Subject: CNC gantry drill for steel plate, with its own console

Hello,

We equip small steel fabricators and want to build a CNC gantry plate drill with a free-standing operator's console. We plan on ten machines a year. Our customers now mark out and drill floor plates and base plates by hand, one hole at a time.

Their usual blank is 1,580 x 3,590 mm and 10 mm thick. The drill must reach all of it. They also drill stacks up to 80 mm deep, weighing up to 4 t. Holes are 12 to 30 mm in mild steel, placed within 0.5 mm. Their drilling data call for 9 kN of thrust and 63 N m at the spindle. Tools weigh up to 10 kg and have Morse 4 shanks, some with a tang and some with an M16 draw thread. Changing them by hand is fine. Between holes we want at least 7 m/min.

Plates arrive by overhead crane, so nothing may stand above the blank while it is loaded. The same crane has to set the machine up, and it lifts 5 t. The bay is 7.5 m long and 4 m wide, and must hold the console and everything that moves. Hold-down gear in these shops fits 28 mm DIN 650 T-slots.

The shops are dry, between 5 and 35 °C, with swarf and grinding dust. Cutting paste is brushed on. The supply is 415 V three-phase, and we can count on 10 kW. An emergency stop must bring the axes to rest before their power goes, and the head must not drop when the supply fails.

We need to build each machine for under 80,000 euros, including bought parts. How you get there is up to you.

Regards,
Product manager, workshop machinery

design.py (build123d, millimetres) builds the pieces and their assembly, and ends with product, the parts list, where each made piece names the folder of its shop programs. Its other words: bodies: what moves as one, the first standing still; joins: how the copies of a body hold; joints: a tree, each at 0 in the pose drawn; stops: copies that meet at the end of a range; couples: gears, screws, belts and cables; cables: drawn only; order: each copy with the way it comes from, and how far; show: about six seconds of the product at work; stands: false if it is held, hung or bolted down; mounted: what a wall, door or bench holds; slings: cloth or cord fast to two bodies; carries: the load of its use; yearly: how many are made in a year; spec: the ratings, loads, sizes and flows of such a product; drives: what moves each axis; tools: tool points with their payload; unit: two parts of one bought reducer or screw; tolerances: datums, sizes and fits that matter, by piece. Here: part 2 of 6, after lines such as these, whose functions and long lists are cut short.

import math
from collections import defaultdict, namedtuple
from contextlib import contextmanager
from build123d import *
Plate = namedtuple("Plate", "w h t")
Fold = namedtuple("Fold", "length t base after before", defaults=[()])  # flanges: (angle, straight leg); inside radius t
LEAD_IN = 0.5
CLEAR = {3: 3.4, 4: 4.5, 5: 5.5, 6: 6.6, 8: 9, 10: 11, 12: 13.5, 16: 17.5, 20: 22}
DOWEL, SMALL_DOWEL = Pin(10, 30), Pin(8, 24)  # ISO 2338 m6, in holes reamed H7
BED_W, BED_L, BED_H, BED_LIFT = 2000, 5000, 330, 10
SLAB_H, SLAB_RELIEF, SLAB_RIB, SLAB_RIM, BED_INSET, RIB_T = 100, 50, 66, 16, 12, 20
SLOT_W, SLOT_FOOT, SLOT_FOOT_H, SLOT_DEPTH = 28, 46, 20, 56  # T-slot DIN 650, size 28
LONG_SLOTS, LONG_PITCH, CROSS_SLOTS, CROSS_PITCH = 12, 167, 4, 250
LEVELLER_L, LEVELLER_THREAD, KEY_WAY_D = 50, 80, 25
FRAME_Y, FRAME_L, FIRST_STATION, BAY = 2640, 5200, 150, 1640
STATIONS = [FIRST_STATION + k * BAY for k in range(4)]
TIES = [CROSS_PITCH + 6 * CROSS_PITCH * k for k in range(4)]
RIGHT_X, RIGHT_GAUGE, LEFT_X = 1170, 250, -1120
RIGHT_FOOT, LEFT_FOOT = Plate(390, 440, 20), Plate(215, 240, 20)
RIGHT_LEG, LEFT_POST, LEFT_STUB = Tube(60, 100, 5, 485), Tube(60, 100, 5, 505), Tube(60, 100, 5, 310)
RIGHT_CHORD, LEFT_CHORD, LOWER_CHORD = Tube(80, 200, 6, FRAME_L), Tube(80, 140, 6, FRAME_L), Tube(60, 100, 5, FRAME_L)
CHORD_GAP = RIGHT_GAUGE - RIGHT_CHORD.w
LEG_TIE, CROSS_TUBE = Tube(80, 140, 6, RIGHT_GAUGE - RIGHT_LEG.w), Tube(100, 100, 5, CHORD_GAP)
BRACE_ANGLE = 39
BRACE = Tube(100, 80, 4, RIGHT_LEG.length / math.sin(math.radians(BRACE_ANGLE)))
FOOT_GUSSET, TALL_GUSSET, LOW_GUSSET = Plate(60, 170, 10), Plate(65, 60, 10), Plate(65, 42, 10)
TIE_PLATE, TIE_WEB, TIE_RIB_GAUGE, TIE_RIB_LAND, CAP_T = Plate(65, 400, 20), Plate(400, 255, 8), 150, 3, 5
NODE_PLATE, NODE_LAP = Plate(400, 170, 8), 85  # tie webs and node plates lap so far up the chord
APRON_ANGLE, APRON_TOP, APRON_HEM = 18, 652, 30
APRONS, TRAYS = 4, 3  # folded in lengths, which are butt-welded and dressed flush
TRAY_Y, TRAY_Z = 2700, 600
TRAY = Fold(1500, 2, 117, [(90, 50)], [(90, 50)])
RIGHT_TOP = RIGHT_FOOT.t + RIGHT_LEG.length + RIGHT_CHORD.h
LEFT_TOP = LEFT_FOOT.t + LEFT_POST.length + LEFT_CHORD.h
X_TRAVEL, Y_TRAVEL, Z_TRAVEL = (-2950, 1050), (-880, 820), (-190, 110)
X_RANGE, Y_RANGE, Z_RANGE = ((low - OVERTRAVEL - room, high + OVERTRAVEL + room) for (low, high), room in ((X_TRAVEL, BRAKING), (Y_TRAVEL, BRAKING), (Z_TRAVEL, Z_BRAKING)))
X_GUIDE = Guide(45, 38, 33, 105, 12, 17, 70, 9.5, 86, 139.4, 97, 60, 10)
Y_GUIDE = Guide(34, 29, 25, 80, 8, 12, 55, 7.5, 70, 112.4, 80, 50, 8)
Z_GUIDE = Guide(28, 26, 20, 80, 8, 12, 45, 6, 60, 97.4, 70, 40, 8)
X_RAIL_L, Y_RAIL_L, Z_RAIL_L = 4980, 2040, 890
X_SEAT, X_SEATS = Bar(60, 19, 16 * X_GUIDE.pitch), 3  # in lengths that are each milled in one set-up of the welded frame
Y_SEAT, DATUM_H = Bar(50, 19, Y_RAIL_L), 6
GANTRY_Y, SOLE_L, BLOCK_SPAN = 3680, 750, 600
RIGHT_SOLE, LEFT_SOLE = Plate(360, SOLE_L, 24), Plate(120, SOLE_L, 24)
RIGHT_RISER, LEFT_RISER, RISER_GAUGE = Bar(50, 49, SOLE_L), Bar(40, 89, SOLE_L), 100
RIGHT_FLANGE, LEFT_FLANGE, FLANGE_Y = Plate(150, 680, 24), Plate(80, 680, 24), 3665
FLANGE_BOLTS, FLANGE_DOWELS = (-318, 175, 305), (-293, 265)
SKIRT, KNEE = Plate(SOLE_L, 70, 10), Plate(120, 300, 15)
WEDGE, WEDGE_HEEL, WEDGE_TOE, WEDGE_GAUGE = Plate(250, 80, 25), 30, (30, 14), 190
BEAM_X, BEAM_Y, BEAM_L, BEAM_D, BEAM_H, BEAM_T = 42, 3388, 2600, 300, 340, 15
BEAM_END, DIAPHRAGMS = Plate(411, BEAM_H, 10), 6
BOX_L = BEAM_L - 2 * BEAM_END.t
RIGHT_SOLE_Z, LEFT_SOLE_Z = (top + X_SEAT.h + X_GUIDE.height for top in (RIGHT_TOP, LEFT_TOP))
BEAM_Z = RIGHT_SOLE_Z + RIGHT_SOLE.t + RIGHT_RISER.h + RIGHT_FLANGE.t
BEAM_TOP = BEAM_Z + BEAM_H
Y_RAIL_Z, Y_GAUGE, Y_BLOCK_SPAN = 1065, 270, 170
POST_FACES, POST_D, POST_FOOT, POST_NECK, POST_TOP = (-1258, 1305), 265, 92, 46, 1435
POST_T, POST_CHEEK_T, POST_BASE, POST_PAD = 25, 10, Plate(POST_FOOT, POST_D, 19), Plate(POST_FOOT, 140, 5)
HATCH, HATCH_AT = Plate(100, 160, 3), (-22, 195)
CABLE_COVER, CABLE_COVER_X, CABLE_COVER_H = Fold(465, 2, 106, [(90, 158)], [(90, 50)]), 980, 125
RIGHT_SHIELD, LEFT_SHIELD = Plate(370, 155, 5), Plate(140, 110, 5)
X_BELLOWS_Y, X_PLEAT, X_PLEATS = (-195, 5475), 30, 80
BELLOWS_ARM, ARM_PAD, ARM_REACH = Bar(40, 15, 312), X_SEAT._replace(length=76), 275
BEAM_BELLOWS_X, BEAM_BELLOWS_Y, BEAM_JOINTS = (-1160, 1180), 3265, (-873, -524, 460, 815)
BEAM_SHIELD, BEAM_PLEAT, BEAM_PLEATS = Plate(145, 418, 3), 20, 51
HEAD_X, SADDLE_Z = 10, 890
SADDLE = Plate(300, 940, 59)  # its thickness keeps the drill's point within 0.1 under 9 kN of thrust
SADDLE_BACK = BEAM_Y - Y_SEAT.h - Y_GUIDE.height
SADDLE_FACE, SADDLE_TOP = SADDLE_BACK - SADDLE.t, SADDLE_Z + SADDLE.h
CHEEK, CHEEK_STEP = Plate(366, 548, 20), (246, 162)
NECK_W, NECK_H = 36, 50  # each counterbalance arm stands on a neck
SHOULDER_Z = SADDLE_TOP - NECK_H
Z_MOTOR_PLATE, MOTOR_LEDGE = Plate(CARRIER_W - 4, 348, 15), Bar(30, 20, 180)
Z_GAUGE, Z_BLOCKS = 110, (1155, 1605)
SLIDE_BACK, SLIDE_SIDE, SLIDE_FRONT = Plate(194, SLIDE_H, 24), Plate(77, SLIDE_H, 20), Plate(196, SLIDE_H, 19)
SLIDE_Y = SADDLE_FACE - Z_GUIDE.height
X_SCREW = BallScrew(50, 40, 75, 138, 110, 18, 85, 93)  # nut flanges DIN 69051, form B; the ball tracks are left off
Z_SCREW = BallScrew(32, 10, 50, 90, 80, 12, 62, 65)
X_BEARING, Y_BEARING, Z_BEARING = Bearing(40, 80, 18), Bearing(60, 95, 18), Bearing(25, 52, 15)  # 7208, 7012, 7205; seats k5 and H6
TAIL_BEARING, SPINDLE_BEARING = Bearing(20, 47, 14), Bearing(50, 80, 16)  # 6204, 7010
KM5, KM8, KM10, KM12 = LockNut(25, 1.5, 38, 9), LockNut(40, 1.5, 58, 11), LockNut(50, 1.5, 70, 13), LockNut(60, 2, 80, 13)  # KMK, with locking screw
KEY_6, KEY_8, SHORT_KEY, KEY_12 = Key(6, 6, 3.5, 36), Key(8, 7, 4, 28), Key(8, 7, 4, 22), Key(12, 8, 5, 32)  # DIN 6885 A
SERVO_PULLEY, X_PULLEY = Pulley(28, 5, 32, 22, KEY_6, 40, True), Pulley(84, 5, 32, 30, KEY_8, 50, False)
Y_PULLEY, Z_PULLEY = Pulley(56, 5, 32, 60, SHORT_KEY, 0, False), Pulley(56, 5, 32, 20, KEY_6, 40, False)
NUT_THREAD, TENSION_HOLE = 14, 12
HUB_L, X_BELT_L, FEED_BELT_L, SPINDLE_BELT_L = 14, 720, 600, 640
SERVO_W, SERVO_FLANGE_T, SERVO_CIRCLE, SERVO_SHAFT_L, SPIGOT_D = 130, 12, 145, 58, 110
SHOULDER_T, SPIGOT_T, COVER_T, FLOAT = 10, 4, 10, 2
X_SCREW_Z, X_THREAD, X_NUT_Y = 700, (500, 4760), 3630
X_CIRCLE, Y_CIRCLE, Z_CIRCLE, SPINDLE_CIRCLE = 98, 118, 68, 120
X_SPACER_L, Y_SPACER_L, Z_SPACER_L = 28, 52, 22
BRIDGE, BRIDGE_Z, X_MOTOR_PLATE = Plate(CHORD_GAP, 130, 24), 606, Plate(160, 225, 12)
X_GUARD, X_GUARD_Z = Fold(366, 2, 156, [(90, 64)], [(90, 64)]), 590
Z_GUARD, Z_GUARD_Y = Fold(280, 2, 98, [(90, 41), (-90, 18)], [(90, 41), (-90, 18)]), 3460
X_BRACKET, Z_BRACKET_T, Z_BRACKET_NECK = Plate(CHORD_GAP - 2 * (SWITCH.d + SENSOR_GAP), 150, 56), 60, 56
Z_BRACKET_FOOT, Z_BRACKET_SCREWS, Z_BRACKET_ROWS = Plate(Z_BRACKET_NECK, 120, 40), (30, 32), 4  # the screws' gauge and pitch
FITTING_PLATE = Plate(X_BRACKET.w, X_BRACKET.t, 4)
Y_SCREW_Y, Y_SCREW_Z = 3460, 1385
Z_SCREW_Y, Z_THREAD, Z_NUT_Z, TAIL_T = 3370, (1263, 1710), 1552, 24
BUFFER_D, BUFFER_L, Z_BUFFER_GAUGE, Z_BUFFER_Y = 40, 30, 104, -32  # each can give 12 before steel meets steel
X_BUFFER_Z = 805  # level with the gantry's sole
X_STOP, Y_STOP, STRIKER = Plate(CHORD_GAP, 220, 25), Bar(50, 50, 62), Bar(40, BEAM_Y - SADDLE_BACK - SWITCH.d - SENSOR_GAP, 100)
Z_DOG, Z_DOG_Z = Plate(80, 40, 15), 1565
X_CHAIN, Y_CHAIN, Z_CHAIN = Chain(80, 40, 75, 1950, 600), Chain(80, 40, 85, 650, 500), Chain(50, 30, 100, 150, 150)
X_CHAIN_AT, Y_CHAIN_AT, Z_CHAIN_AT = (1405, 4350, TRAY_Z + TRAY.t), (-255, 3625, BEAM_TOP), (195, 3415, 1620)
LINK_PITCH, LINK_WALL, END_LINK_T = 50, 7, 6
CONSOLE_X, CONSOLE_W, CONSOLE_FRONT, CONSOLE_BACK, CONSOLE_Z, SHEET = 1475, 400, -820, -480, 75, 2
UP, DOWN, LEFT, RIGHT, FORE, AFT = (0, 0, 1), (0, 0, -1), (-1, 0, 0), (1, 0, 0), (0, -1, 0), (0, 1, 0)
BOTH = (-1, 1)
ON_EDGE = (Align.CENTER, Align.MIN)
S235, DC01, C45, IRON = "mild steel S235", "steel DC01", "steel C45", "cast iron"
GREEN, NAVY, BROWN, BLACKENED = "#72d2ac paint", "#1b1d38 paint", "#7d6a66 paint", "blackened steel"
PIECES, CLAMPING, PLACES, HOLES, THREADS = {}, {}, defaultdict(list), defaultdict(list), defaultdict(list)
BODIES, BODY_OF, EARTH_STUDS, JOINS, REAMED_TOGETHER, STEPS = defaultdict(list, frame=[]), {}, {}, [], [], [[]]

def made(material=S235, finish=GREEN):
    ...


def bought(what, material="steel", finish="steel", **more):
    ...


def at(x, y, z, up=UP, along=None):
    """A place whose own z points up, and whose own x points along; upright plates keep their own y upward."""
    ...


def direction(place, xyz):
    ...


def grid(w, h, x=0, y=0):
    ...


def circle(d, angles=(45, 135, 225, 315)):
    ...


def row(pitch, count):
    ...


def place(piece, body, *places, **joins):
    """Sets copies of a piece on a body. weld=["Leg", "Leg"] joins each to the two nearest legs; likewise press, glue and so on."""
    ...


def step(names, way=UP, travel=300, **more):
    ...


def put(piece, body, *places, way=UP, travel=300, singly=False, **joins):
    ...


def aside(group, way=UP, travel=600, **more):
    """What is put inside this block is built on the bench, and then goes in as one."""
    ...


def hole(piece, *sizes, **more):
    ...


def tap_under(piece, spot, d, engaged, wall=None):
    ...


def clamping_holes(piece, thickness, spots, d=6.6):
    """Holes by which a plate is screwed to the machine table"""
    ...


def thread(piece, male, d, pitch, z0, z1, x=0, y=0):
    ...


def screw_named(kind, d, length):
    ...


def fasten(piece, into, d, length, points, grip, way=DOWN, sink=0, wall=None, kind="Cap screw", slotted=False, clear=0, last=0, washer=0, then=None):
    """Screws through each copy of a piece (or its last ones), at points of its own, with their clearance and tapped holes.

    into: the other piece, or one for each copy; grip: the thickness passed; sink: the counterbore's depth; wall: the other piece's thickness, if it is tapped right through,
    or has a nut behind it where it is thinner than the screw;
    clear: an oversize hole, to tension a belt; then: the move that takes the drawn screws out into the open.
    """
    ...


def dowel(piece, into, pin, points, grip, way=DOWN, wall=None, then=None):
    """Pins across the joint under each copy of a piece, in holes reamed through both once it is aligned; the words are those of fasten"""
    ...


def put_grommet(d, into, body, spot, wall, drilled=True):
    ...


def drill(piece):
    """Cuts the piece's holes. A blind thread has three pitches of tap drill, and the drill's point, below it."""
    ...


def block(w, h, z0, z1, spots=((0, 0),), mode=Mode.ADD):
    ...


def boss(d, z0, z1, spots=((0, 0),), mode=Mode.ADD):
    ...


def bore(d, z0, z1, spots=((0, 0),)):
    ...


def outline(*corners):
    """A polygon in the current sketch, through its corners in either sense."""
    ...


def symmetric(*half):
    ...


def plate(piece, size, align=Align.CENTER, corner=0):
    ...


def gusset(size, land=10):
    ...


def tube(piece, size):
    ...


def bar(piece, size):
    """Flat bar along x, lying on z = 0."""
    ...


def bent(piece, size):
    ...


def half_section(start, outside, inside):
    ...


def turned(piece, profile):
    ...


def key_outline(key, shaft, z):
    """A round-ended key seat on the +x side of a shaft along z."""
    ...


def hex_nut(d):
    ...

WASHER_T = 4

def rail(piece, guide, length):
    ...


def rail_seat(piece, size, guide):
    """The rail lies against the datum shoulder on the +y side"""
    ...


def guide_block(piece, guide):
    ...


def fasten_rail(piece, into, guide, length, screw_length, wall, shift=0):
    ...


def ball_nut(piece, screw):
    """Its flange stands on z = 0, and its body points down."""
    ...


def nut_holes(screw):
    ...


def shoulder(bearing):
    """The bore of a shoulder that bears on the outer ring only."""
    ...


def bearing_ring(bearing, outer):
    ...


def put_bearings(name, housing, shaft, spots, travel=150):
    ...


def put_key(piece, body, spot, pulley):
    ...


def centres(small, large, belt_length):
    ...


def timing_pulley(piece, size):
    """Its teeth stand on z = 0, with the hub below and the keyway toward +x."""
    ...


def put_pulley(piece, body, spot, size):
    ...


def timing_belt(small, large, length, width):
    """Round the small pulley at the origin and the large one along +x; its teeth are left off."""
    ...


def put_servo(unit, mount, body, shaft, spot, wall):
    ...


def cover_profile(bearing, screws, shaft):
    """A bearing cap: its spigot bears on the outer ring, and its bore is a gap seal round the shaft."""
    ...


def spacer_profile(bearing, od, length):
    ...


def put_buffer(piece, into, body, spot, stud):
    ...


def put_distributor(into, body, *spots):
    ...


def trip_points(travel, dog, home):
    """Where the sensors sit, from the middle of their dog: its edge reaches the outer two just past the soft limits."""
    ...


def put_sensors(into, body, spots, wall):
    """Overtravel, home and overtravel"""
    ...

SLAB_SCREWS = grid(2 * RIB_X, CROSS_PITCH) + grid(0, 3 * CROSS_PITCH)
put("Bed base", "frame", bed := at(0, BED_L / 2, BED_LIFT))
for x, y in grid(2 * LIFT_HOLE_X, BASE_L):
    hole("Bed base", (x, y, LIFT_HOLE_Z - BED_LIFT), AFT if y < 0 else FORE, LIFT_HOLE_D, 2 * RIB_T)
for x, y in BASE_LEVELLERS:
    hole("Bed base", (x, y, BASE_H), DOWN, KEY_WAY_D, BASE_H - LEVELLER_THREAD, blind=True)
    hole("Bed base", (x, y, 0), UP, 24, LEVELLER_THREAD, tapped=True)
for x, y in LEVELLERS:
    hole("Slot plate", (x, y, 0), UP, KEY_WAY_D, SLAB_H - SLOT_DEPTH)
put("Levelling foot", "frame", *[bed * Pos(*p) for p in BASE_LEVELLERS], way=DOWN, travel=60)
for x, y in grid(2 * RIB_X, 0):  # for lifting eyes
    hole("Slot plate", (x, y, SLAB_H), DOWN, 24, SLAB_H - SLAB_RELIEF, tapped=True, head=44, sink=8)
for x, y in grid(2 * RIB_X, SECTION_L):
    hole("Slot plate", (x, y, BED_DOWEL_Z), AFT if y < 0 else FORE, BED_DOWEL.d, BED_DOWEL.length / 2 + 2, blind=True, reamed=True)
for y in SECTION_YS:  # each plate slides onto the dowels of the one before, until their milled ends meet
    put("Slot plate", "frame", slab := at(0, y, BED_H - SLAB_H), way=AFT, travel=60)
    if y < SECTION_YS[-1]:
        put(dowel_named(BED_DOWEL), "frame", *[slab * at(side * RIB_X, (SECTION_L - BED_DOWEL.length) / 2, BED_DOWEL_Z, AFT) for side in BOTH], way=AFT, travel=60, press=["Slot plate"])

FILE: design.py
fasten("Slot plate", "Bed base", 16, 50, SLAB_SCREWS, SLAB_H - SLOT_DEPTH, sink=17, then=(0, 0, SLOT_DEPTH))
# A set screw jammed on each leveller locks it; the levelled bed is then grouted to its foundation
put(screw_named("Set screw", 24, 25), "frame", *[foot * Pos(0, 0, LEVELLER_L + 25) for foot in PLACES["Levelling foot"]], travel=BED_H)


# ---------------------------------------------------------------- side frames

FOOT_SHIFT, END_FOOT_SHIFT = 20, 120
RIGHT_STUDS, LEFT_STUDS = [(-80, -185), (168, 0)], grid(LEFT_POST.w, 0, 33, 85)
RIGHT_ANCHORS, LEFT_ANCHORS = grid(0, 370, 165), [(-75, 85)]  # for M20 foundation bolts
APRON_SLOPE = (LOWER_CHORD.w - 3 * SHEET * (1 - math.cos(math.radians(APRON_ANGLE)))) / math.sin(math.radians(APRON_ANGLE))
APRON = Fold(FRAME_L // APRONS, SHEET, APRON_HEM, [(APRON_ANGLE, APRON_SLOPE), (-APRON_ANGLE, APRON_HEM)])
TIE_BOLTS = grid(0, CROSS_PITCH, -6)


@made()
def make_right_foot():
    return plate("Right foot", RIGHT_FOOT, corner=6)


@made()
def make_right_leg():
    return tube("Right leg", RIGHT_LEG)


@made()
def make_leg_tie():
    return tube("Leg tie", LEG_TIE)


@made()
def make_right_chord():
    return tube("Right chord", RIGHT_CHORD)


@made()
def make_cross_tube():
    return tube("Cross tube", CROSS_TUBE)


@made()
def make_brace():
    lean = math.radians(BRACE_ANGLE)
    with BuildPart() as part:
        add(tube("Brace", BRACE._replace(length=BRACE.length + 2 * BRACE.w)))
        for end in BOTH:
            split(bisect_by=Plane((0, 0, end * BRACE.length / 2), z_dir=(end * math.cos(lean), 0, end * math.sin(lean))), keep=Keep.BOTTOM)
    return part.part


@made()
def make_foot_gusset():
    return gusset(FOOT_GUSSET)


@made()
def make_right_chord_cap():
    return plate("Right chord cap", Plate(RIGHT_CHORD.w, RIGHT_CHORD.h, CAP_T), corner=2 * RIGHT_CHORD.wall)


@made()
def make_bulkhead():
    return plate("Bulkhead", Plate(CHORD_GAP, RIGHT_CHORD.h - CROSS_TUBE.h, CAP_T), ON_EDGE)


@made()
def make_bearing_bridge():
    return plate("Bearing bridge", BRIDGE)


@made()
def make_x_stop():
    """Stands between the chords, and narrows above them to let the guide blocks by."""
    sunk = RIGHT_CHORD.h - CROSS_TUBE.h
    with BuildPart() as part:
        with BuildSketch():
            symmetric((X_STOP.w / 2, 0), (X_STOP.w / 2, sunk), (X_STOP.w / 4, X_STOP.h))
        extrude(amount=X_STOP.t)
        drill("X stop")
    return part.part


@made()
def make_tie_plate():
    return plate("Tie plate", TIE_PLATE)


@made()
def make_tie_web():
    return plate("Tie web", TIE_WEB, ON_EDGE)


@made()
def make_node_plate():
    """Laps the chord, and the heads of the two braces that meet under it."""
    return plate("Node plate", NODE_PLATE, ON_EDGE, corner=6)


@made()
def make_tall_gusset():
    return gusset(TALL_GUSSET, TIE_RIB_LAND)


@made()
def make_low_gusset():
    return gusset(LOW_GUSSET, TIE_RIB_LAND)


@made(finish="bright steel")
def make_x_rail_seat():
    return rail_seat("X rail seat", X_SEAT, X_GUIDE)


@made()
def make_arm_pad():
    return bar("Arm pad", ARM_PAD)


@made(DC01)
def make_chain_tray():
    return bent("Chain tray", TRAY)


@made()
def make_left_foot():
    return plate("Left foot", LEFT_FOOT, corner=6)


@made()
def make_left_post():
    return tube("Left post", LEFT_POST)


@made()
def make_left_stub():
    return tube("Left stub", LEFT_STUB)


@made()
def make_left_chord():
    return tube("Left chord", LEFT_CHORD)


@made()
def make_lower_chord():
    return tube("Lower chord", LOWER_CHORD)


@made()
def make_left_chord_cap():
    return plate("Left chord cap", Plate(LEFT_CHORD.w, LEFT_CHORD.h, CAP_T), corner=2 * LEFT_CHORD.wall)


@made()
def make_lower_chord_cap():
    return plate("Lower chord cap", Plate(LOWER_CHORD.w, LOWER_CHORD.h, CAP_T), corner=2 * LOWER_CHORD.wall)


@made(DC01)
def make_apron():
    return bent("Apron", APRON)


def put_seats(chord, lines, top):
    for piece, stations in (("X rail seat", [FRAME_Y + y for y in row(X_SEAT.length, X_SEATS)]), ("Arm pad", [y - end * ARM_REACH for y, end in zip(X_BELLOWS_Y, BOTH)])):
        for y in stations:
            put(piece, "frame", *[at(x, y, top, UP, way) for x, way in zip(lines, (FORE, AFT))], weld=[chord])


@bought("ROD M20x130", finish=BLACKENED)
def make_foot_stud():
    with BuildPart() as part:
        boss(20, -130, 0)
        chamfer(part.edges().filter_by(GeomType.CIRCLE), 0.6)
    return part.part


@bought("ISO4032 M20", finish=BLACKENED)
def make_foot_nut():
    return hex_nut(20)


def put_studs(piece, studs, anchors):
    """The feet's jacking studs with their lock nuts, and the holes for the foundation bolts."""
    for p in anchors:
        hole(piece, (*p, RIGHT_FOOT.t), DOWN, CLEAR[20], RIGHT_FOOT.t)
    for p in studs:
        hole(piece, (*p, RIGHT_FOOT.t), DOWN, 20, RIGHT_FOOT.t, tapped=True)
    put("Foot stud", "frame", *[foot * Pos(*p, 130) for foot in PLACES[piece] for p in studs], travel=25, singly=True)
    put("Foot nut", "frame", *[foot * Pos(*p, RIGHT_FOOT.t) for foot in PLACES[piece] for p in studs], travel=240, singly=True)


RIGHT_LINES = [RIGHT_X + side * RIGHT_GAUGE / 2 for side in BOTH]
RIGHT_INSIDE, RIGHT_OUTSIDE = RIGHT_LINES[0] - RIGHT_CHORD.w / 2, RIGHT_LINES[1] + RIGHT_CHORD.w / 2
LEFT_INSIDE = LEFT_X + LEFT_CHORD.w / 2
FRAME_ENDS = [(FRAME_Y - FRAME_L / 2, FORE), (FRAME_Y + FRAME_L / 2, AFT)]
TIE_TOP = BED_H + TIE_PLATE.t
RIGHT_TIES = [at(RIGHT_INSIDE - TIE_WEB.t - TIE_PLATE.w / 2, y, BED_H) for y in TIES]
LEFT_TIES = [at(LEFT_INSIDE + LOWER_CHORD.w + TIE_PLATE.w / 2, y, BED_H, UP, LEFT) for y in TIES]
X_HOUSING_T = SHOULDER_T + 2 * X_BEARING.w + SPIGOT_T
BRIDGE_YS = [X_THREAD[0] + SHOULDER_T - FLOAT - X_HOUSING_T / 2, X_THREAD[1] - SHOULDER_T + X_HOUSING_T / 2]
X_STOP_FACES = [(GANTRY_Y + limit - way[1] * (SOLE_L / 2 + RIGHT_SHIELD.t + BUFFER_L), way) for limit, way in zip(X_RANGE, (AFT, FORE))]

for ties, way in ((LEFT_TIES, LEFT), (RIGHT_TIES, RIGHT)):
    put("Slot nut", "frame", *[tie * Pos(*p) for tie in ties for p in TIE_BOLTS], way=way, travel=100)

with aside("right frame", RIGHT, 500):
    floor, under = RIGHT_FOOT.t, RIGHT_TOP - RIGHT_CHORD.h
    put("Right foot", "frame", *[at(RIGHT_X + FOOT_SHIFT, y + shift * END_FOOT_SHIFT, 0) for y, shift in zip(STATIONS, (1, 0, 0, -1))])
    put("Right leg", "frame", *[at(x, y, floor + RIGHT_LEG.length / 2) for y in STATIONS for x in RIGHT_LINES], weld=["Right foot"])
    put("Leg tie", "frame", *[at(RIGHT_X, y, floor + LEG_TIE.h / 2, RIGHT) for y in STATIONS], travel=600, weld=["Right leg", "Right leg"])
    put("Foot gusset", "frame", *[at(RIGHT_LINES[1] + RIGHT_LEG.w / 2, y + side * 30 + FOOT_GUSSET.t / 2, floor, FORE) for y in STATIONS for side in BOTH], way=RIGHT, weld=["Right leg", "Right foot"])
    sine, cosine = math.sin(math.radians(BRACE_ANGLE)), math.cos(math.radians(BRACE_ANGLE))
    reach = RIGHT_LEG.h / 2 + 3 + BRACE.w / 2 / sine + BRACE.length / 2 * cosine
    put("Brace", "frame", *[at(x, y + lean * reach, (floor + under) / 2, (0, lean * cosine, sine), (0, -lean * sine, cosine))
                           for lean, stations in ((1, STATIONS[:-1]), (-1, STATIONS[1:])) for y in stations for x in RIGHT_LINES], travel=600, weld=["Right foot"])
    put("Right chord", "frame", *[at(x, FRAME_Y, under + RIGHT_CHORD.h / 2, FORE) for x in RIGHT_LINES])
    for piece in ("Right leg", "Brace"):
        JOINS += [[f"{piece}-{k + 1}", f"Right chord-{k % 2 + 1}", "weld"] for k in range(len(PLACES[piece]))]
    put("Cross tube", "frame", *[at(RIGHT_X, FRAME_Y + y, under + CROSS_TUBE.h / 2, RIGHT) for y in row(845, 7)], weld=["Right chord"] * 2)
    put("Bulkhead", "frame", at(RIGHT_X, FRAME_ENDS[0][0] + 35, under + CROSS_TUBE.h, FORE), weld=["Cross tube"])  # the stop plate closes the rear end
    put("Bearing bridge", "frame", *[at(RIGHT_X, y, BRIDGE_Z) for y in BRIDGE_YS], weld=["Right chord"] * 2)
    put("X stop", "frame", *[at(RIGHT_X, y - way[1] * X_STOP.t, under + CROSS_TUBE.h, way) for y, way in X_STOP_FACES], weld=["Right chord"] * 2)
    for y, way in FRAME_ENDS:
        put("Right chord cap", "frame", *[at(x, y, under + RIGHT_CHORD.h / 2, way) for x in RIGHT_LINES], way=way, weld=["Right chord"])
    put_seats("Right chord", RIGHT_LINES, RIGHT_TOP)
    put("Node plate", "frame", *[at(RIGHT_INSIDE, y + BAY / 2, under + NODE_LAP - NODE_PLATE.h, LEFT) for y in STATIONS[:-1]], way=LEFT, weld=["Right chord", "Brace", "Brace"])
    put("Tie web", "frame", *[at(RIGHT_INSIDE, y, under + NODE_LAP - TIE_WEB.h, LEFT) for y in TIES], way=LEFT, weld=["Right chord"])
    put("Tie plate", "frame", *RIGHT_TIES, way=LEFT, weld=["Tie web"])
    put("Tall gusset", "frame", *[at(RIGHT_INSIDE - TIE_WEB.t, y + shift - TALL_GUSSET.t / 2, TIE_TOP, AFT) for y in TIES for shift in row(TIE_RIB_GAUGE, 2)], way=LEFT, weld=["Tie web", "Tie plate"])
    for y in row(TRAY.length, TRAYS):
        put("Chain tray", "frame", at(RIGHT_OUTSIDE + 2 * TRAY.t, TRAY_Y + y, TRAY_Z, UP, FORE), way=RIGHT, weld=["Right chord"])
    put_studs("Right foot", RIGHT_STUDS, RIGHT_ANCHORS)

with aside("left frame", LEFT, 500):
    floor, post, stub = LEFT_FOOT.t, LEFT_INSIDE - LEFT_POST.w / 2, LEFT_INSIDE + LEFT_STUB.w / 2
    put("Left foot", "frame", *[at(post - 3, y, 0) for y in STATIONS])
    put("Left post", "frame", *[at(post, y, floor + LEFT_POST.length / 2) for y in STATIONS], weld=["Left foot"])
    put("Left stub", "frame", *[at(stub, y, floor + LEFT_STUB.length / 2) for y in STATIONS], way=RIGHT, weld=["Left foot", "Left post"])
    put("Foot gusset", "frame", *[at(post - LEFT_POST.w / 2, y - FOOT_GUSSET.t / 2, floor, AFT) for y in STATIONS], way=LEFT, weld=["Left post", "Left foot"])
    for x, piece in ((post - 10, "Left post"), (stub - 10, "Left stub")):
        put("Foot gusset", "frame", *[at(x, y - LEFT_POST.h / 2, floor, LEFT) for y in STATIONS], way=FORE, weld=[piece, "Left foot"])
    put("Lower chord", "frame", at(stub, FRAME_Y, BED_H + LOWER_CHORD.h / 2, FORE), way=RIGHT, weld=["Left stub"] * 4 + ["Left post"] * 4)
    put("Left chord", "frame", at(LEFT_X, FRAME_Y, LEFT_TOP - LEFT_CHORD.h / 2, FORE), weld=["Left post"] * 4)
    for y, way in FRAME_ENDS:
        put("Left chord cap", "frame", at(LEFT_X, y, LEFT_TOP - LEFT_CHORD.h / 2, way), way=way, weld=["Left chord"])
        put("Lower chord cap", "frame", at(stub, y, BED_H + LOWER_CHORD.h / 2, way), way=way, weld=["Lower chord"])
    put_seats("Left chord", [LEFT_X], LEFT_TOP)
    put("Tie plate", "frame", *LEFT_TIES, way=RIGHT, weld=["Lower chord"])
    put("Low gusset", "frame", *[at(LEFT_INSIDE + LOWER_CHORD.w, y + shift + LOW_GUSSET.t / 2, TIE_TOP, FORE) for y in TIES for shift in row(TIE_RIB_GAUGE, 2)], way=RIGHT, weld=["Lower chord", "Tie plate"])
    for y in row(APRON.length, APRONS):
        put("Apron", "frame", at(LEFT_INSIDE, FRAME_Y + y, APRON_TOP, RIGHT, FORE), way=RIGHT, weld=["Left chord", "Lower chord"])
    put_studs("Left foot", LEFT_STUDS, LEFT_ANCHORS)

fasten("Tie plate", None, 20, 70, TIE_BOLTS, TIE_PLATE.t, kind="Hex bolt")


# ---------------------------------------------------------------- X guides and drive

X_LINES = [(RIGHT_LINES[0], RIGHT_TOP + X_SEAT.h), (RIGHT_LINES[1], RIGHT_TOP + X_SEAT.h), (LEFT_X, LEFT_TOP + X_SEAT.h)]
X_AXIS_H, X_EAR = X_SCREW_Z - BRIDGE_Z - BRIDGE.t, 30
X_HOUSINGS, X_TAIL_FLOOR = ("X tail housing", "X bearing housing"), SHOULDER_T - 2 * FLOAT
X_MOTOR_Y, X_MOTOR_Z = BRIDGE_YS[1] + BRIDGE.h / 2, X_SCREW_Z - centres(SERVO_PULLEY, X_PULLEY, X_BELT_L)
X_END = X_MOTOR_Y + SERVO_SHAFT_L - X_THREAD[1]
X_JOURNAL = 2 * X_BEARING.w + X_SPACER_L + KM8.w + 3
X_COVER, X_SPACER = cover_profile(X_BEARING, X_CIRCLE, X_SCREW.d), spacer_profile(X_BEARING, X_SCREW.d, X_SPACER_L)
X_PLATE_SLOTS = [(x, BRIDGE_Z + BRIDGE.t / 2 - X_MOTOR_Z) for x in row(55, 3)]
X_GUARD_END = Plate(X_GUARD.base + 4 * X_GUARD.t, X_GUARD.after[0][1] + 2 * X_GUARD.t, X_GUARD.t)
X_GUIDE_SET = "profile rail and carriage 45, standard, 4980 long, two carriages, 77.6 kN"
X_SCREW_SET = "ball screw and nut 50 x 40, thread 4260 long, ends machined"


@bought(X_GUIDE_SET, "bearing steel", "ground steel")
def make_x_rail():
    return rail("X rail", X_GUIDE, X_RAIL_L)


@bought(X_GUIDE_SET, "bearing steel", "ground steel", grams=2730)
def make_x_block():
    return guide_block("X block", X_GUIDE)


@bought(X_SCREW_SET, "bearing steel", "bright steel")
def make_x_ball_screw():
    """z = 0 is the shoulder at the driven end."""
    length = X_THREAD[1] - X_THREAD[0]
    with BuildPart() as part:
        revolve(half_section(-length - X_JOURNAL, [(X_BEARING.bore, -length), (X_SCREW.d, 0), (X_BEARING.bore, X_JOURNAL), (X_PULLEY.bore, X_END)], []), Axis.Z)
        extrude(key_outline(KEY_8, X_PULLEY.bore, X_END - 20), amount=KEY_8.h, mode=Mode.SUBTRACT)
    return part.part


@bought(X_SCREW_SET, "bearing steel", "grey steel")
def make_x_ball_nut():
    return ball_nut("X ball nut", X_SCREW)


@made(C45, BLACKENED)
def make_x_nut_bracket():
    top = RIGHT_SOLE_Z - FITTING_PLATE.t - X_SCREW_Z
    with BuildPart() as part:
        with BuildSketch() as face:
            with Locations((0, top - X_BRACKET.h / 2)):
                Rectangle(X_BRACKET.w, X_BRACKET.h)
            chamfer(face.vertices().group_by(Axis.Y)[0], 15)
            Circle(X_SCREW.nut_d / 2, mode=Mode.SUBTRACT)
        extrude(amount=X_BRACKET.t)
        chamfer(part.edges().filter_by(GeomType.CIRCLE).sort_by(Axis.Z)[-1], LEAD_IN)
        drill("X nut bracket")
    return part.part


def bearing_block(piece, bearing, width, half, height, ear, thickness, floor):
    """A pedestal round the z axis, its foot toward -y, bored from the top down to a shoulder."""
    with BuildPart() as part:
        with BuildSketch() as face:
            symmetric((width / 2, -height), (width / 2, ear - height), (half, ear - height), (half, half - 15), (half - 15, half))
            fillet([v for v in face.vertices() if math.isclose(abs(v.X), half) and math.isclose(v.Y, ear - height)], 11)
        extrude(amount=thickness)
        bore(shoulder(bearing), 0, floor)
        bore(bearing.od, floor, thickness)
        chamfer(part.edges().filter_by(GeomType.CIRCLE).group_by(Axis.Z)[-1].sort_by(SortBy.RADIUS)[-1], LEAD_IN)
        drill(piece)
    return part.part


def x_pedestal(piece, floor):
    with BuildPart() as part:
        with BuildSketch():
            symmetric((80, -X_AXIS_H), (80, X_EAR), (50, X_EAR + 30))
        extrude(amount=X_HOUSING_T)
        bore(shoulder(X_BEARING), 0, floor)
        bore(X_BEARING.od, floor, X_HOUSING_T)
        chamfer(part.edges().filter_by(GeomType.CIRCLE).sort_by(Axis.Z)[-1], LEAD_IN)
        drill(piece)
    return part.part


@made(C45, BLACKENED)
def make_x_bearing_housing():
    return x_pedestal("X bearing housing", SHOULDER_T)


@made(C45, BLACKENED)
def make_x_tail_housing():
    """Bored deeper, so that its back-to-back pair floats 2 each way as the screw warms."""
    return x_pedestal("X tail housing", X_TAIL_FLOOR)


@made(finish="ground steel")
def make_fitting_plate():
    """Ground at assembly, to bring the X nut onto the screw's axis."""
    return plate("Fitting plate", FITTING_PLATE)


@made(C45, BLACKENED)
def make_x_bearing_cap():
    return turned("X bearing cap", X_COVER)


@made(C45, BLACKENED)
def make_x_spacer():
    return turned("X spacer", X_SPACER)


@bought("sealed angular contact ball bearing 7208-2RS, 40 x 80 x 18", "bearing steel", "ground steel", grams=240)
def make_x_bearing_outer_ring():
    return bearing_ring(X_BEARING, True)


@bought("sealed angular contact ball bearing 7208-2RS, 40 x 80 x 18", "bearing steel", "ground steel", grams=130)
def make_x_bearing_inner_ring():
    return bearing_ring(X_BEARING, False)


@bought("timing pulley HTD 5M, 84 teeth, 25 mm belt, bore 30, keyway", "aluminium", "aluminium")
def make_x_pulley():
    return timing_pulley("X pulley", X_PULLEY)


@bought("high-power timing belt HTD 5M, 25 wide, endless, 720 long", "rubber", "black rubber", flexible=True)
def make_x_belt():
    return timing_belt(SERVO_PULLEY, X_PULLEY, X_BELT_L, 25)


def motor_plate(piece, size, below, slots):
    """Round the motor's axis; the slots tension the belt."""
    with BuildPart() as part:
        with BuildSketch():
            with Locations((0, size.h / 2 - below)):
                RectangleRounded(size.w, size.h, 4)
            Circle(SPIGOT_D / 2, mode=Mode.SUBTRACT)
            for spot in slots:
                with Locations(spot):
                    SlotOverall(CLEAR[8] + 6, CLEAR[8], rotation=90, mode=Mode.SUBTRACT)
        extrude(amount=size.t)
        drill(piece)
    return part.part


@made()
def make_x_motor_plate():
    return motor_plate("X motor plate", X_MOTOR_PLATE, 72, X_PLATE_SLOTS)


@made(DC01)
def make_x_belt_guard():
    return bent("X belt guard", X_GUARD)


@made(DC01)
def make_x_guard_end():
    return plate("X guard end", X_GUARD_END)


for z0, z1 in ((X_JOURNAL - 16, X_JOURNAL), (X_THREAD[0] - X_THREAD[1] - X_JOURNAL, X_THREAD[0] - X_THREAD[1] - X_JOURNAL + 16)):
    thread("X ball screw", True, KM8.d, KM8.pitch, z0, z1)

put("X rail", "frame", *[at(x, FRAME_Y, z, UP, AFT) for x, z in X_LINES])
fasten_rail("X rail", "X rail seat", X_GUIDE, X_RAIL_L, 35, X_SEAT.h)
put("X block", "gantry", *[at(x, GANTRY_Y + end * BLOCK_SPAN / 2, z, UP, AFT) for x, z in X_LINES for end in BOTH], way=AFT, travel=2000)
put_sensors("Right chord", "frame", [at(RIGHT_X + CHORD_GAP / 2, X_NUT_Y - X_BRACKET.t / 2 + y, 665, LEFT) for y in trip_points(X_TRAVEL, X_BRACKET.t, 70)], RIGHT_CHORD.wall)

with aside("X screw unit"):
    put("X nut bracket", "gantry", at(RIGHT_X, X_NUT_Y - X_BRACKET.t, X_SCREW_Z, AFT))
    driven_end = at(RIGHT_X, X_THREAD[1], X_SCREW_Z, AFT)
    step(place("X ball screw", "X screw", driven_end) + place("X ball nut", "gantry", at(RIGHT_X, X_NUT_Y, X_SCREW_Z, AFT)), AFT, 3200)
    fasten("X ball nut", "X nut bracket", 10, 35, nut_holes(X_SCREW), X_SCREW.flange_t)
    for housing, end, play in zip(X_HOUSINGS, (at(RIGHT_X, X_THREAD[0], X_SCREW_Z, FORE), driven_end), (FLOAT, 0)):
        out = direction(end, UP)
        put(housing, "frame", end * Pos(0, 0, play - SHOULDER_T), way=out)
        put_bearings("X bearing", "frame", "X screw", [end, end * Pos(0, 0, X_BEARING.w)])
        put("X spacer", "X screw", end * Pos(0, 0, 2 * X_BEARING.w), way=out)
        put("X bearing cap", "frame", end * Pos(0, 0, X_HOUSING_T - SHOULDER_T + play), way=out)
        fasten("X bearing cap", housing, 8, 22, circle(X_CIRCLE), COVER_T, last=1)
        put("Lock nut 40", "X screw", end * Pos(0, 0, 2 * X_BEARING.w + X_SPACER_L), way=out)
    put_key("Key", "X screw", driven_end * Pos(0, 0, X_END - 20), X_PULLEY)
    put_pulley("X pulley", "X screw", driven_end * Pos(0, 0, X_END - X_PULLEY.face), X_PULLEY)
fasten("Bearing bridge", X_HOUSINGS, 12, 45, [(*p, 0) for p in grid(124, 24)], BRIDGE.t, UP, then=(0, 0, -160))
dowel("Bearing bridge", X_HOUSINGS, DOWEL, [(*p, 0) for p in grid(76, 0)], BRIDGE.t, UP, then=(0, 0, -160))

with aside("X motor unit", path=[[0, 0, -160], [0, 800, 0]]):
    put("X motor plate", "frame", at(RIGHT_X, X_MOTOR_Y, X_MOTOR_Z, AFT))
    put_servo("Servo", "X motor plate", "frame", "X rotor", at(RIGHT_X, X_MOTOR_Y, X_MOTOR_Z, AFT, RIGHT), X_MOTOR_PLATE.t)
fasten("X motor plate", "Bearing bridge", 8, 30, X_PLATE_SLOTS, X_MOTOR_PLATE.t, slotted=True, washer=WASHER_T, then=(0, 80, 0))
put("X belt", "frame", at(RIGHT_X, X_MOTOR_Y + SERVO_SHAFT_L - SERVO_PULLEY.face, X_MOTOR_Z, AFT, UP), way=AFT, travel=60)
with aside("X guard", AFT, 100):
    put("X belt guard", "frame", at(RIGHT_X + X_GUARD.base / 2, X_MOTOR_Y + X_GUARD_END.h, X_GUARD_Z, FORE, UP))
    for way in (UP, DOWN):
        put("X guard end", "frame", at(RIGHT_X, X_MOTOR_Y + X_GUARD_END.h / 2, X_GUARD_Z + way[2] * X_GUARD.length / 2, way), way=way, weld=["X belt guard"])
for way in (FORE, AFT):
    flank = (X_GUARD.base - way[1] * X_GUARD_END.w) / 2
    fasten("X belt guard", "X motor plate", 5, 12, [(z - X_GUARD_Z, flank, X_GUARD_END.h - X_MOTOR_PLATE.t / 2) for z in (422, 496)], X_GUARD.t, way, then=(0, 150, 0))


# ---------------------------------------------------------------- gantry

BEAM_ENDS = [BEAM_X + side * BEAM_L / 2 for side in BOTH]
COVER_Y = BEAM_Y + BEAM_D - BEAM_END.w
LEFT_COVER, RIGHT_COVER = (Fold(abs(end - x) - BEAM_SHIELD.t - 1, SHEET, BEAM_H, [(-90, BEAM_Y - COVER_Y - 4)]) for end, x in zip(BEAM_ENDS, BEAM_BELLOWS_X))
Y_MIDDLE = HEAD_X + sum(Y_RANGE) / 2
X_CHAIN_ARM = Plate(105, 60, 6)
WEDGE_PAD = Plate(WEDGE.w - (LEFT_FLANGE.w - LEFT_RISER.w) / 2, 40, LEFT_FLANGE.t)
WEDGE_YS = [BEAM_Y + BEAM_D / 2 + y for y in row(WEDGE_GAUGE, 2)]

POST_PADS = [at(x + inward[0] * POST_PAD.w / 2, Y_SCREW_Y, BEAM_TOP, UP, inward) for x, inward in zip(POST_FACES, (RIGHT, LEFT))]


@made()
def make_right_sole():
    return plate("Right sole", RIGHT_SOLE)


@made()
def make_left_sole():
    return plate("Left sole", LEFT_SOLE)


@made()
def make_right_riser():
    return bar("Right riser", RIGHT_RISER)


@made()
def make_left_riser():
    return bar("Left riser", LEFT_RISER)


@made()
def make_foot_wedge():
    """Braces the narrow left foot to the beam. Its seating edge is y = 0."""
    toe_l, toe_h = WEDGE_TOE
    with BuildPart() as part:
        with BuildSketch():
            outline((0, 0), (WEDGE.w, 0), (WEDGE.w, -toe_h), (WEDGE.w - toe_l, -toe_h), (WEDGE_HEEL, -WEDGE.h), (0, -WEDGE.h))
        extrude(amount=WEDGE.t)
        drill("Foot wedge")
    return part.part


@made()
def make_wedge_pad():
    return plate("Wedge pad", WEDGE_PAD)


@made()
def make_skirt():
    return plate("Skirt", SKIRT, ON_EDGE)


@made()
def make_x_chain_arm():
    return plate("X chain arm", X_CHAIN_ARM)


@made()
def make_right_flange():
    return plate("Right flange", RIGHT_FLANGE, corner=6)


@made()
def make_left_flange():
    return plate("Left flange", LEFT_FLANGE, corner=6)


@made()
def make_beam_floor():
    return plate("Beam floor", Plate(BOX_L, BEAM_D, BEAM_T))


@made()
def make_beam_roof():
    return plate("Beam roof", Plate(BOX_L, BEAM_D, BEAM_T))


@made()
def make_beam_face():
    return plate("Beam face", Plate(BOX_L, BEAM_H - 2 * BEAM_T, BEAM_T))


@made()
def make_beam_back():
    return plate("Beam back", Plate(BOX_L, BEAM_H - 2 * BEAM_T, BEAM_T))


@made()
def make_beam_rib():
    with BuildPart() as part:
        with BuildSketch() as blank:
            Rectangle(BEAM_D - 2 * BEAM_T, BEAM_H - 2 * BEAM_T)
            chamfer(blank.vertices(), 20)  # clears the long seams
            Circle(60, mode=Mode.SUBTRACT)
        extrude(amount=10)
    return part.part


@made()
def make_beam_end():
    return plate("Beam end", BEAM_END, ON_EDGE)


@made()
def make_knee():
    with BuildPart() as part:
        add(gusset(KNEE, 20))
        drill("Knee")
    return part.part


@made(DC01)
def make_left_end_cover():
    return bent("Left end cover", LEFT_COVER)


@made(DC01)
def make_right_end_cover():
    with BuildPart() as part:
        add(bent("Right end cover", RIGHT_COVER))
        with BuildSketch():
            with Locations(HATCH_AT):
                RectangleRounded(HATCH.w - 40, HATCH.h - 40, 8)
        extrude(amount=SHEET, mode=Mode.SUBTRACT)
    return part.part


@made(DC01, NAVY)
def make_cable_cover():
    return bent("Cable cover", CABLE_COVER)


@made()
def make_hatch():
    return plate("Hatch", HATCH, corner=10)


@made(finish="bright steel")
def make_y_rail_seat():
    return rail_seat("Y rail seat", Y_SEAT, Y_GUIDE)


@made()
def make_post_pad():
    return plate("Post pad", POST_PAD, corner=5)


@made()
def make_y_stop():
    return bar("Y stop", Y_STOP)


def block_screws(guide, spots):
    return [p for x, y in spots for p in grid(guide.bolts, guide.bolts, x, y)]


def chain_top(chain):
    """From the fixed run's underside to the outer face of the moving end link."""
    return 2 * chain.radius + chain.h + 0.5 + END_LINK_T


put("Fitting plate", "gantry", packing := at(RIGHT_X, X_NUT_Y - X_BRACKET.t / 2, RIGHT_SOLE_Z - FITTING_PLATE.t))
with aside("right gantry end"):
    deck = RIGHT_SOLE_Z + RIGHT_SOLE.t
    put("Right sole", "gantry", at(RIGHT_X, GANTRY_Y, RIGHT_SOLE_Z))
    put("Right riser", "gantry", *[at(RIGHT_X + side * RISER_GAUGE / 2, GANTRY_Y, deck, UP, AFT) for side in BOTH], weld=["Right sole"])
    put("Skirt", "gantry", *[at(RIGHT_X + way[0] * (RIGHT_SOLE.w / 2 - SKIRT.t), GANTRY_Y, deck, way) for way in (LEFT, RIGHT)], weld=["Right sole"])
    put("X chain arm", "gantry", at(RIGHT_X + (RIGHT_SOLE.w + X_CHAIN_ARM.w) / 2, X_CHAIN_AT[1] - X_CHAIN.moving + LINK_PITCH / 2, X_CHAIN_AT[2] + chain_top(X_CHAIN)), way=RIGHT, weld=["Right sole"])
with aside("left gantry end"):
    put("Left sole", "gantry", at(LEFT_X, GANTRY_Y, LEFT_SOLE_Z))
    put("Left riser", "gantry", at(LEFT_X, GANTRY_Y, LEFT_SOLE_Z + LEFT_SOLE.t, UP, AFT), weld=["Left sole"])
    put("Foot wedge", "gantry", *[at(LEFT_X + LEFT_RISER.w / 2, y + WEDGE.t / 2, BEAM_Z - WEDGE_PAD.t, FORE) for y in WEDGE_YS], way=RIGHT, weld=["Left riser"])
clamping_holes("Right sole", RIGHT_SOLE.t, grid(RIGHT_GAUGE, 400))
fasten("Right sole", "X block", 10, 25, block_screws(X_GUIDE, grid(RIGHT_GAUGE, BLOCK_SPAN)), RIGHT_SOLE.t, sink=11)
fasten("Left sole", "X block", 10, 25, block_screws(X_GUIDE, grid(0, BLOCK_SPAN)), LEFT_SOLE.t, sink=11)
X_BRACKET_SCREWS = grid(26, 32)
fasten("Right sole", None, 12, 45, [(x, y + packing.position.Y - GANTRY_Y) for x, y in X_BRACKET_SCREWS], RIGHT_SOLE.t)
for p in X_BRACKET_SCREWS:
    hole("Fitting plate", (*p, 0), UP, CLEAR[12], FITTING_PLATE.t)
    tap_under("X nut bracket", packing * Pos(*p), 12, 45 - RIGHT_SOLE.t - FITTING_PLATE.t)
put_distributor("Right sole", "gantry", at(RIGHT_LINES[1] + 15, 3790, deck))
put_distributor("Left riser", "gantry", at(LEFT_X - LEFT_RISER.w / 2, GANTRY_Y, LEFT_SOLE_Z + LEFT_SOLE.t + 40, LEFT, UP))

with aside("crossbeam"):
    middle, level = BEAM_Y + BEAM_D / 2, BEAM_Z + BEAM_H / 2
    put("Beam floor", "gantry", at(BEAM_X, middle, BEAM_Z))
    put("Beam face", "gantry", at(BEAM_X, BEAM_Y + BEAM_T, level, FORE), weld=["Beam floor"])
    put("Beam rib", "gantry", *[at(BEAM_X + x - 5, middle, level, RIGHT) for x in row(445, DIAPHRAGMS)], way=AFT, weld=["Beam floor", "Beam face"])
    put("Beam back", "gantry", at(BEAM_X, BEAM_Y + BEAM_D, level, FORE), way=AFT, weld=["Beam floor"] + ["Beam rib"] * DIAPHRAGMS)
    put("Beam roof", "gantry", at(BEAM_X, middle, BEAM_TOP - BEAM_T), weld=["Beam face", "Beam back"])
    for x, way in zip((BEAM_ENDS[0], BEAM_ENDS[1] - BEAM_END.t), (LEFT, RIGHT)):
        put("Beam end", "gantry", at(x, COVER_Y + BEAM_END.w / 2, BEAM_Z, RIGHT), way=way, weld=["Beam floor", "Beam face", "Beam back", "Beam roof"])
    for piece, x in (("Right flange", RIGHT_X), ("Left flange", LEFT_X)):
        put(piece, "gantry", at(x, FLANGE_Y, BEAM_Z - RIGHT_FLANGE.t), way=DOWN, weld=["Beam floor"])
        put("Knee", "gantry", at(x - KNEE.t / 2, BEAM_Y + BEAM_D, BEAM_Z, RIGHT), way=AFT, travel=400, weld=["Beam back", piece])
    put("Wedge pad", "gantry", *[at(LEFT_X + (LEFT_FLANGE.w + WEDGE_PAD.w) / 2, y, BEAM_Z - WEDGE_PAD.t) for y in WEDGE_YS], way=DOWN, weld=["Beam floor"])
    put("Y rail seat", "gantry", *[at(Y_MIDDLE, BEAM_Y, Y_RAIL_Z + side * Y_GAUGE / 2, FORE) for side in BOTH], way=FORE, weld=["Beam face"])
    put("Post pad", "gantry", *POST_PADS, weld=["Beam roof"])
    put("Beam shield", "gantry", *[at(x, BEAM_BELLOWS_Y, BEAM_Z + 1, RIGHT) for x in (BEAM_BELLOWS_X[0] - BEAM_SHIELD.t, BEAM_BELLOWS_X[1])], way=FORE, weld=["Beam face"])
    Y_STOP_FACES = [HEAD_X + limit + side * (STRIKER.length / 2 + BUFFER_L) for limit, side in zip(Y_RANGE, BOTH)]
    put("Y stop", "gantry", *[at(x - way[0] * Y_STOP.h, BEAM_Y - Y_STOP.length / 2, Y_RAIL_Z, way, FORE) for x, way in zip(Y_STOP_FACES, (RIGHT, LEFT))], way=FORE, weld=["Beam face"])

for y, way in X_STOP_FACES:
    put_buffer("Buffer", "X stop", "frame", at(RIGHT_X, y, X_BUFFER_Z, way), 8)


# ---------------------------------------------------------------- saddle, with the Y and Z guides

Y_GUIDE_SET = "profile rail and carriage 35, standard, 2040 long, two carriages, 49.5 kN"
Z_GUIDE_SET = "profile rail and carriage 30, standard, 890 long, two carriages, 38.7 kN"


@bought(Y_GUIDE_SET, "bearing steel", "ground steel")
def make_y_rail():
    return rail("Y rail", Y_GUIDE, Y_RAIL_L)


@bought(Y_GUIDE_SET, "bearing steel", "ground steel", grams=1450)
def make_y_block():
    return guide_block("Y block", Y_GUIDE)


@bought(Z_GUIDE_SET, "bearing steel", "ground steel")
def make_z_rail():
    return rail("Z rail", Z_GUIDE, Z_RAIL_L)


@bought(Z_GUIDE_SET, "bearing steel", "ground steel", grams=880)
def make_z_block():
    return guide_block("Z block", Z_GUIDE)


@made()
def make_saddle_plate():
    with BuildPart() as part:
        with BuildSketch():
            Rectangle(SADDLE.w, SADDLE.h, align=ON_EDGE)
            with Locations((0, SADDLE.h)):
                RectangleRounded(SADDLE.w - 2 * NECK_W, 2 * NECK_H, 10, mode=Mode.SUBTRACT)
            with Locations((0, Z_NUT_Z - Z_BRACKET_T / 2 + sum(Z_RANGE) / 2 - SADDLE_Z)):  # slot for the Z nut bracket
                RectangleRounded(Z_BRACKET_NECK + 18, Z_RANGE[1] - Z_RANGE[0] + Z_BRACKET_T + 36, 12, mode=Mode.SUBTRACT)
        extrude(amount=SADDLE.t)
        drill("Saddle plate")
    return part.part


@made(finish=BLACKENED)
def make_striker():
    return bar("Striker", STRIKER)


put("Y rail", "gantry", *[at(Y_MIDDLE, BEAM_Y - Y_SEAT.h, Y_RAIL_Z + side * Y_GAUGE / 2, FORE) for side in BOTH], way=FORE)
fasten_rail("Y rail", "Y rail seat", Y_GUIDE, Y_RAIL_L, 30, Y_SEAT.h)
for x in (HEAD_X - Y_BLOCK_SPAN / 2, HEAD_X + Y_BLOCK_SPAN / 2):
    run_off = Y_MIDDLE + (Y_RAIL_L + Y_GUIDE.block_l) / 2 + 2 - x
    step(place("Y block", "saddle", *[at(x, BEAM_Y - Y_SEAT.h, Y_RAIL_Z + side * Y_GAUGE / 2, FORE) for side in BOTH]), path=[[run_off, 0, 0], [0, -300, 0]])
fasten("Right flange", "Right riser", 16, 45, [(side * RISER_GAUGE / 2, y) for side in BOTH for y in FLANGE_BOLTS], RIGHT_FLANGE.t, kind="Hex bolt")
fasten("Left flange", "Left riser", 16, 45, [(0, y) for y in FLANGE_BOLTS], LEFT_FLANGE.t, kind="Hex bolt")
fasten("Foot wedge", "Wedge pad", 10, 30, [(WEDGE.w - WEDGE_TOE[0] / 2, -WEDGE_TOE[1], WEDGE.t / 2)], WEDGE_TOE[1], AFT, wall=WEDGE_PAD.t)
dowel("Right flange", "Right riser", DOWEL, [(RISER_GAUGE / 2, y) for y in FLANGE_DOWELS], RIGHT_FLANGE.t)
dowel("Left flange", "Left riser", DOWEL, [(0, y) for y in FLANGE_DOWELS], LEFT_FLANGE.t)
for x, way in zip(Y_STOP_FACES, (RIGHT, LEFT)):
    put_buffer("Buffer", "Y stop", "gantry", at(x, BEAM_Y - 40, Y_RAIL_Z, way), 8)
put_sensors("Beam face", "gantry", [at(HEAD_X + x, BEAM_Y, Y_RAIL_Z, FORE) for x in trip_points(Y_TRAVEL, STRIKER.length, 60)], BEAM_T)
for sensor in PLACES["Proximity sensor"][-3:]:
    put_grommet(25, "Beam face", "gantry", sensor * Pos(0, -47), BEAM_T)

with aside("saddle plate unit", FORE):
    put("Saddle plate", "saddle", at(HEAD_X, SADDLE_BACK, SADDLE_Z, FORE))
    put("Striker", "saddle", at(HEAD_X, SADDLE_BACK, Y_RAIL_Z, AFT), way=AFT)
    fasten("Saddle plate", "Striker", 10, 65, grid(50, 0, 0, Y_RAIL_Z - SADDLE_Z), SADDLE.t, sink=11)
clamping_holes("Saddle plate", SADDLE.t, grid(170, 0, 0, 175) + grid(170, 0, 0, 760), 8)
fasten("Saddle plate", "Y block", 8, 60, block_screws(Y_GUIDE, grid(Y_BLOCK_SPAN, Y_GAUGE, 0, Y_RAIL_Z - SADDLE_Z)), SADDLE.t, sink=9)
put("Z rail", "saddle", *[at(HEAD_X + side * Z_GAUGE / 2, SADDLE_FACE, SHOULDER_Z - Z_RAIL_L / 2, FORE, UP) for side in BOTH], way=FORE)
fasten_rail("Z rail", "Saddle plate", Z_GUIDE, Z_RAIL_L, 30, None, shift=-15)  # clear of the Y blocks' screws
put("Z block", "head", *[at(HEAD_X + side * Z_GAUGE / 2, SADDLE_FACE, z, FORE, UP) for side in BOTH for z in Z_BLOCKS], travel=900)
put_sensors("Saddle plate", "saddle", [at(HEAD_X + (SLIDE_FRONT.w + Z_DOG.t) / 2, SADDLE_FACE, Z_DOG_Z + z, FORE) for z in trip_points(Z_TRAVEL, Z_DOG.h, 55)], None)
put_distributor("Saddle plate", "saddle", *[at(HEAD_X + side * 114, SADDLE_FACE, 1040, FORE) for side in BOTH])


# ---------------------------------------------------------------- Z drive

Z_AXIS_H, Z_EAR, Z_FOOT_W = Z_SCREW_Y - SADDLE_BACK, 45, 216
Z_HOUSING_T = SHOULDER_T + 2 * Z_BEARING.w + SPIGOT_T
Z_JOURNAL = 2 * Z_BEARING.w + Z_SPACER_L + KM5.w + 3
Z_END = Z_JOURNAL + 2 + HUB_L + Z_PULLEY.face
Z_MOTOR_Y, Z_MOTOR_Z = Z_SCREW_Y + centres(SERVO_PULLEY, Z_PULLEY, FEED_BELT_L), Z_THREAD[1] + Z_END - SERVO_SHAFT_L
Z_COVER, Z_SPACER = cover_profile(Z_BEARING, Z_CIRCLE, Z_SCREW.d), spacer_profile(Z_BEARING, Z_SCREW.d, Z_SPACER_L)
TAIL_FLOOR = 7  # the lower bearing floats 2 above it
Z_FOOT_SCREWS, Z_FOOT_DOWELS = 150, 196
Z_GUARD_END = Plate(Z_GUARD.base + 4 * Z_GUARD.t, Z_GUARD.after[0][1] + 4 * Z_GUARD.t, Z_GUARD.t)
Z_SCREW_SET = "ball screw and nut 32 x 10, thread 447 long, ends machined, 47.1 kN"


@bought(Z_SCREW_SET, "bearing steel", "bright steel")
def make_z_ball_screw():
    """z = 0 is the shoulder at the driven end."""
    length = Z_THREAD[1] - Z_THREAD[0]
    with BuildPart() as part:
        revolve(half_section(-length - 18, [(TAIL_BEARING.bore, -length), (Z_SCREW.d, 0), (Z_BEARING.bore, Z_JOURNAL), (Z_PULLEY.bore, Z_END)], []), Axis.Z)
        extrude(key_outline(KEY_6, Z_PULLEY.bore, Z_END - 22), amount=KEY_6.h, mode=Mode.SUBTRACT)
    return part.part


@bought(Z_SCREW_SET, "bearing steel", "grey steel")
def make_z_ball_nut():
    return ball_nut("Z ball nut", Z_SCREW)


@made(C45, BLACKENED)
def make_z_nut_bracket():
    """Its foot runs on down between slide and saddle, to take the moment of the drill's thrust."""
    with BuildPart() as part:
        with BuildSketch() as face:
            wing, near, far = (Z_BUFFER_GAUGE + BUFFER_D) / 2, Z_BUFFER_Y - BUFFER_D / 2, Z_BUFFER_Y + BUFFER_D / 2  # the wings meet the buffers
            symmetric((Z_BRACKET_NECK / 2, SLIDE_Y - Z_SCREW_Y), (Z_BRACKET_NECK / 2, near), (wing, near), (wing, far), (33, 36))
            fillet([v for v in face.vertices() if math.isclose(v.Y, near) and abs(v.X) < wing - 1], 11)
            Circle(Z_SCREW.nut_d / 2, mode=Mode.SUBTRACT)
        extrude(amount=Z_BRACKET_T)
        block(Z_BRACKET_FOOT.w, Z_BRACKET_FOOT.t, Z_BRACKET_T - Z_BRACKET_FOOT.h, 0, [(0, SLIDE_Y - Z_SCREW_Y + Z_BRACKET_FOOT.t / 2)])
        chamfer(part.edges().filter_by(GeomType.CIRCLE).group_by(Axis.Z)[-1].sort_by(SortBy.RADIUS)[-1], LEAD_IN)
        drill("Z nut bracket")
    return part.part


@made(C45, BLACKENED)
def make_z_bearing_housing():
    return bearing_block("Z bearing housing", Z_BEARING, Z_FOOT_W, 46, Z_AXIS_H, Z_EAR, Z_HOUSING_T, SHOULDER_T)


@made(C45, BLACKENED)
def make_z_tail_housing():
    return bearing_block("Z tail housing", TAIL_BEARING, Z_FOOT_W, 36, Z_AXIS_H, Z_EAR, TAIL_T, TAIL_FLOOR)


@made(C45, BLACKENED)
def make_z_bearing_cap():
    return turned("Z bearing cap", Z_COVER)


@made(C45, BLACKENED)
def make_z_spacer():
    return turned("Z spacer", Z_SPACER)


@bought("sealed angular contact ball bearing 7205-2RS, 25 x 52 x 15", "bearing steel", "ground steel", grams=90)
def make_z_bearing_outer_ring():
    return bearing_ring(Z_BEARING, True)


@bought("sealed angular contact ball bearing 7205-2RS, 25 x 52 x 15", "bearing steel", "ground steel", grams=45)
def make_z_bearing_inner_ring():
    return bearing_ring(Z_BEARING, False)


@bought("deep groove ball bearing 6204-2RS, 20 x 47 x 14", "bearing steel", "ground steel", grams=70)
def make_tail_bearing_outer_ring():
    return bearing_ring(TAIL_BEARING, True)


@bought("deep groove ball bearing 6204-2RS, 20 x 47 x 14", "bearing steel", "ground steel", grams=40)
def make_tail_bearing_inner_ring():
    return bearing_ring(TAIL_BEARING, False)


@bought("timing pulley HTD 5M, 56 teeth, 25 mm belt, bore 20, keyway", "aluminium", "aluminium")
def make_z_pulley():
    return timing_pulley("Z pulley", Z_PULLEY)


@made()
def make_z_motor_plate():
    """It is the floor of the belt's room too, and slides 2 each way on its ledges to tension the belt."""
    with BuildPart() as part:
        add(motor_plate("Z motor plate", Z_MOTOR_PLATE, Z_MOTOR_Y - SADDLE_BACK - (CHEEK.w - CARRIER_BACK.t - Z_MOTOR_PLATE.h) / 2, []))
        bore(96, 0, Z_MOTOR_PLATE.t, [(0, Z_SCREW_Y - Z_MOTOR_Y)])  # passes over the pulley
        block(40, 40, 0, Z_MOTOR_PLATE.t, [(0, SADDLE_BACK - Z_MOTOR_Y)], Mode.SUBTRACT)
    return part.part


@made(DC01)
def make_z_belt_guard():
    return bent("Z belt guard", Z_GUARD)


@made(DC01)
def make_z_guard_end():
    return plate("Z guard end", Z_GUARD_END, ON_EDGE, corner=2 * Z_GUARD.t)


thread("Z ball screw", True, KM5.d, KM5.pitch, Z_JOURNAL - NUT_THREAD, Z_JOURNAL)
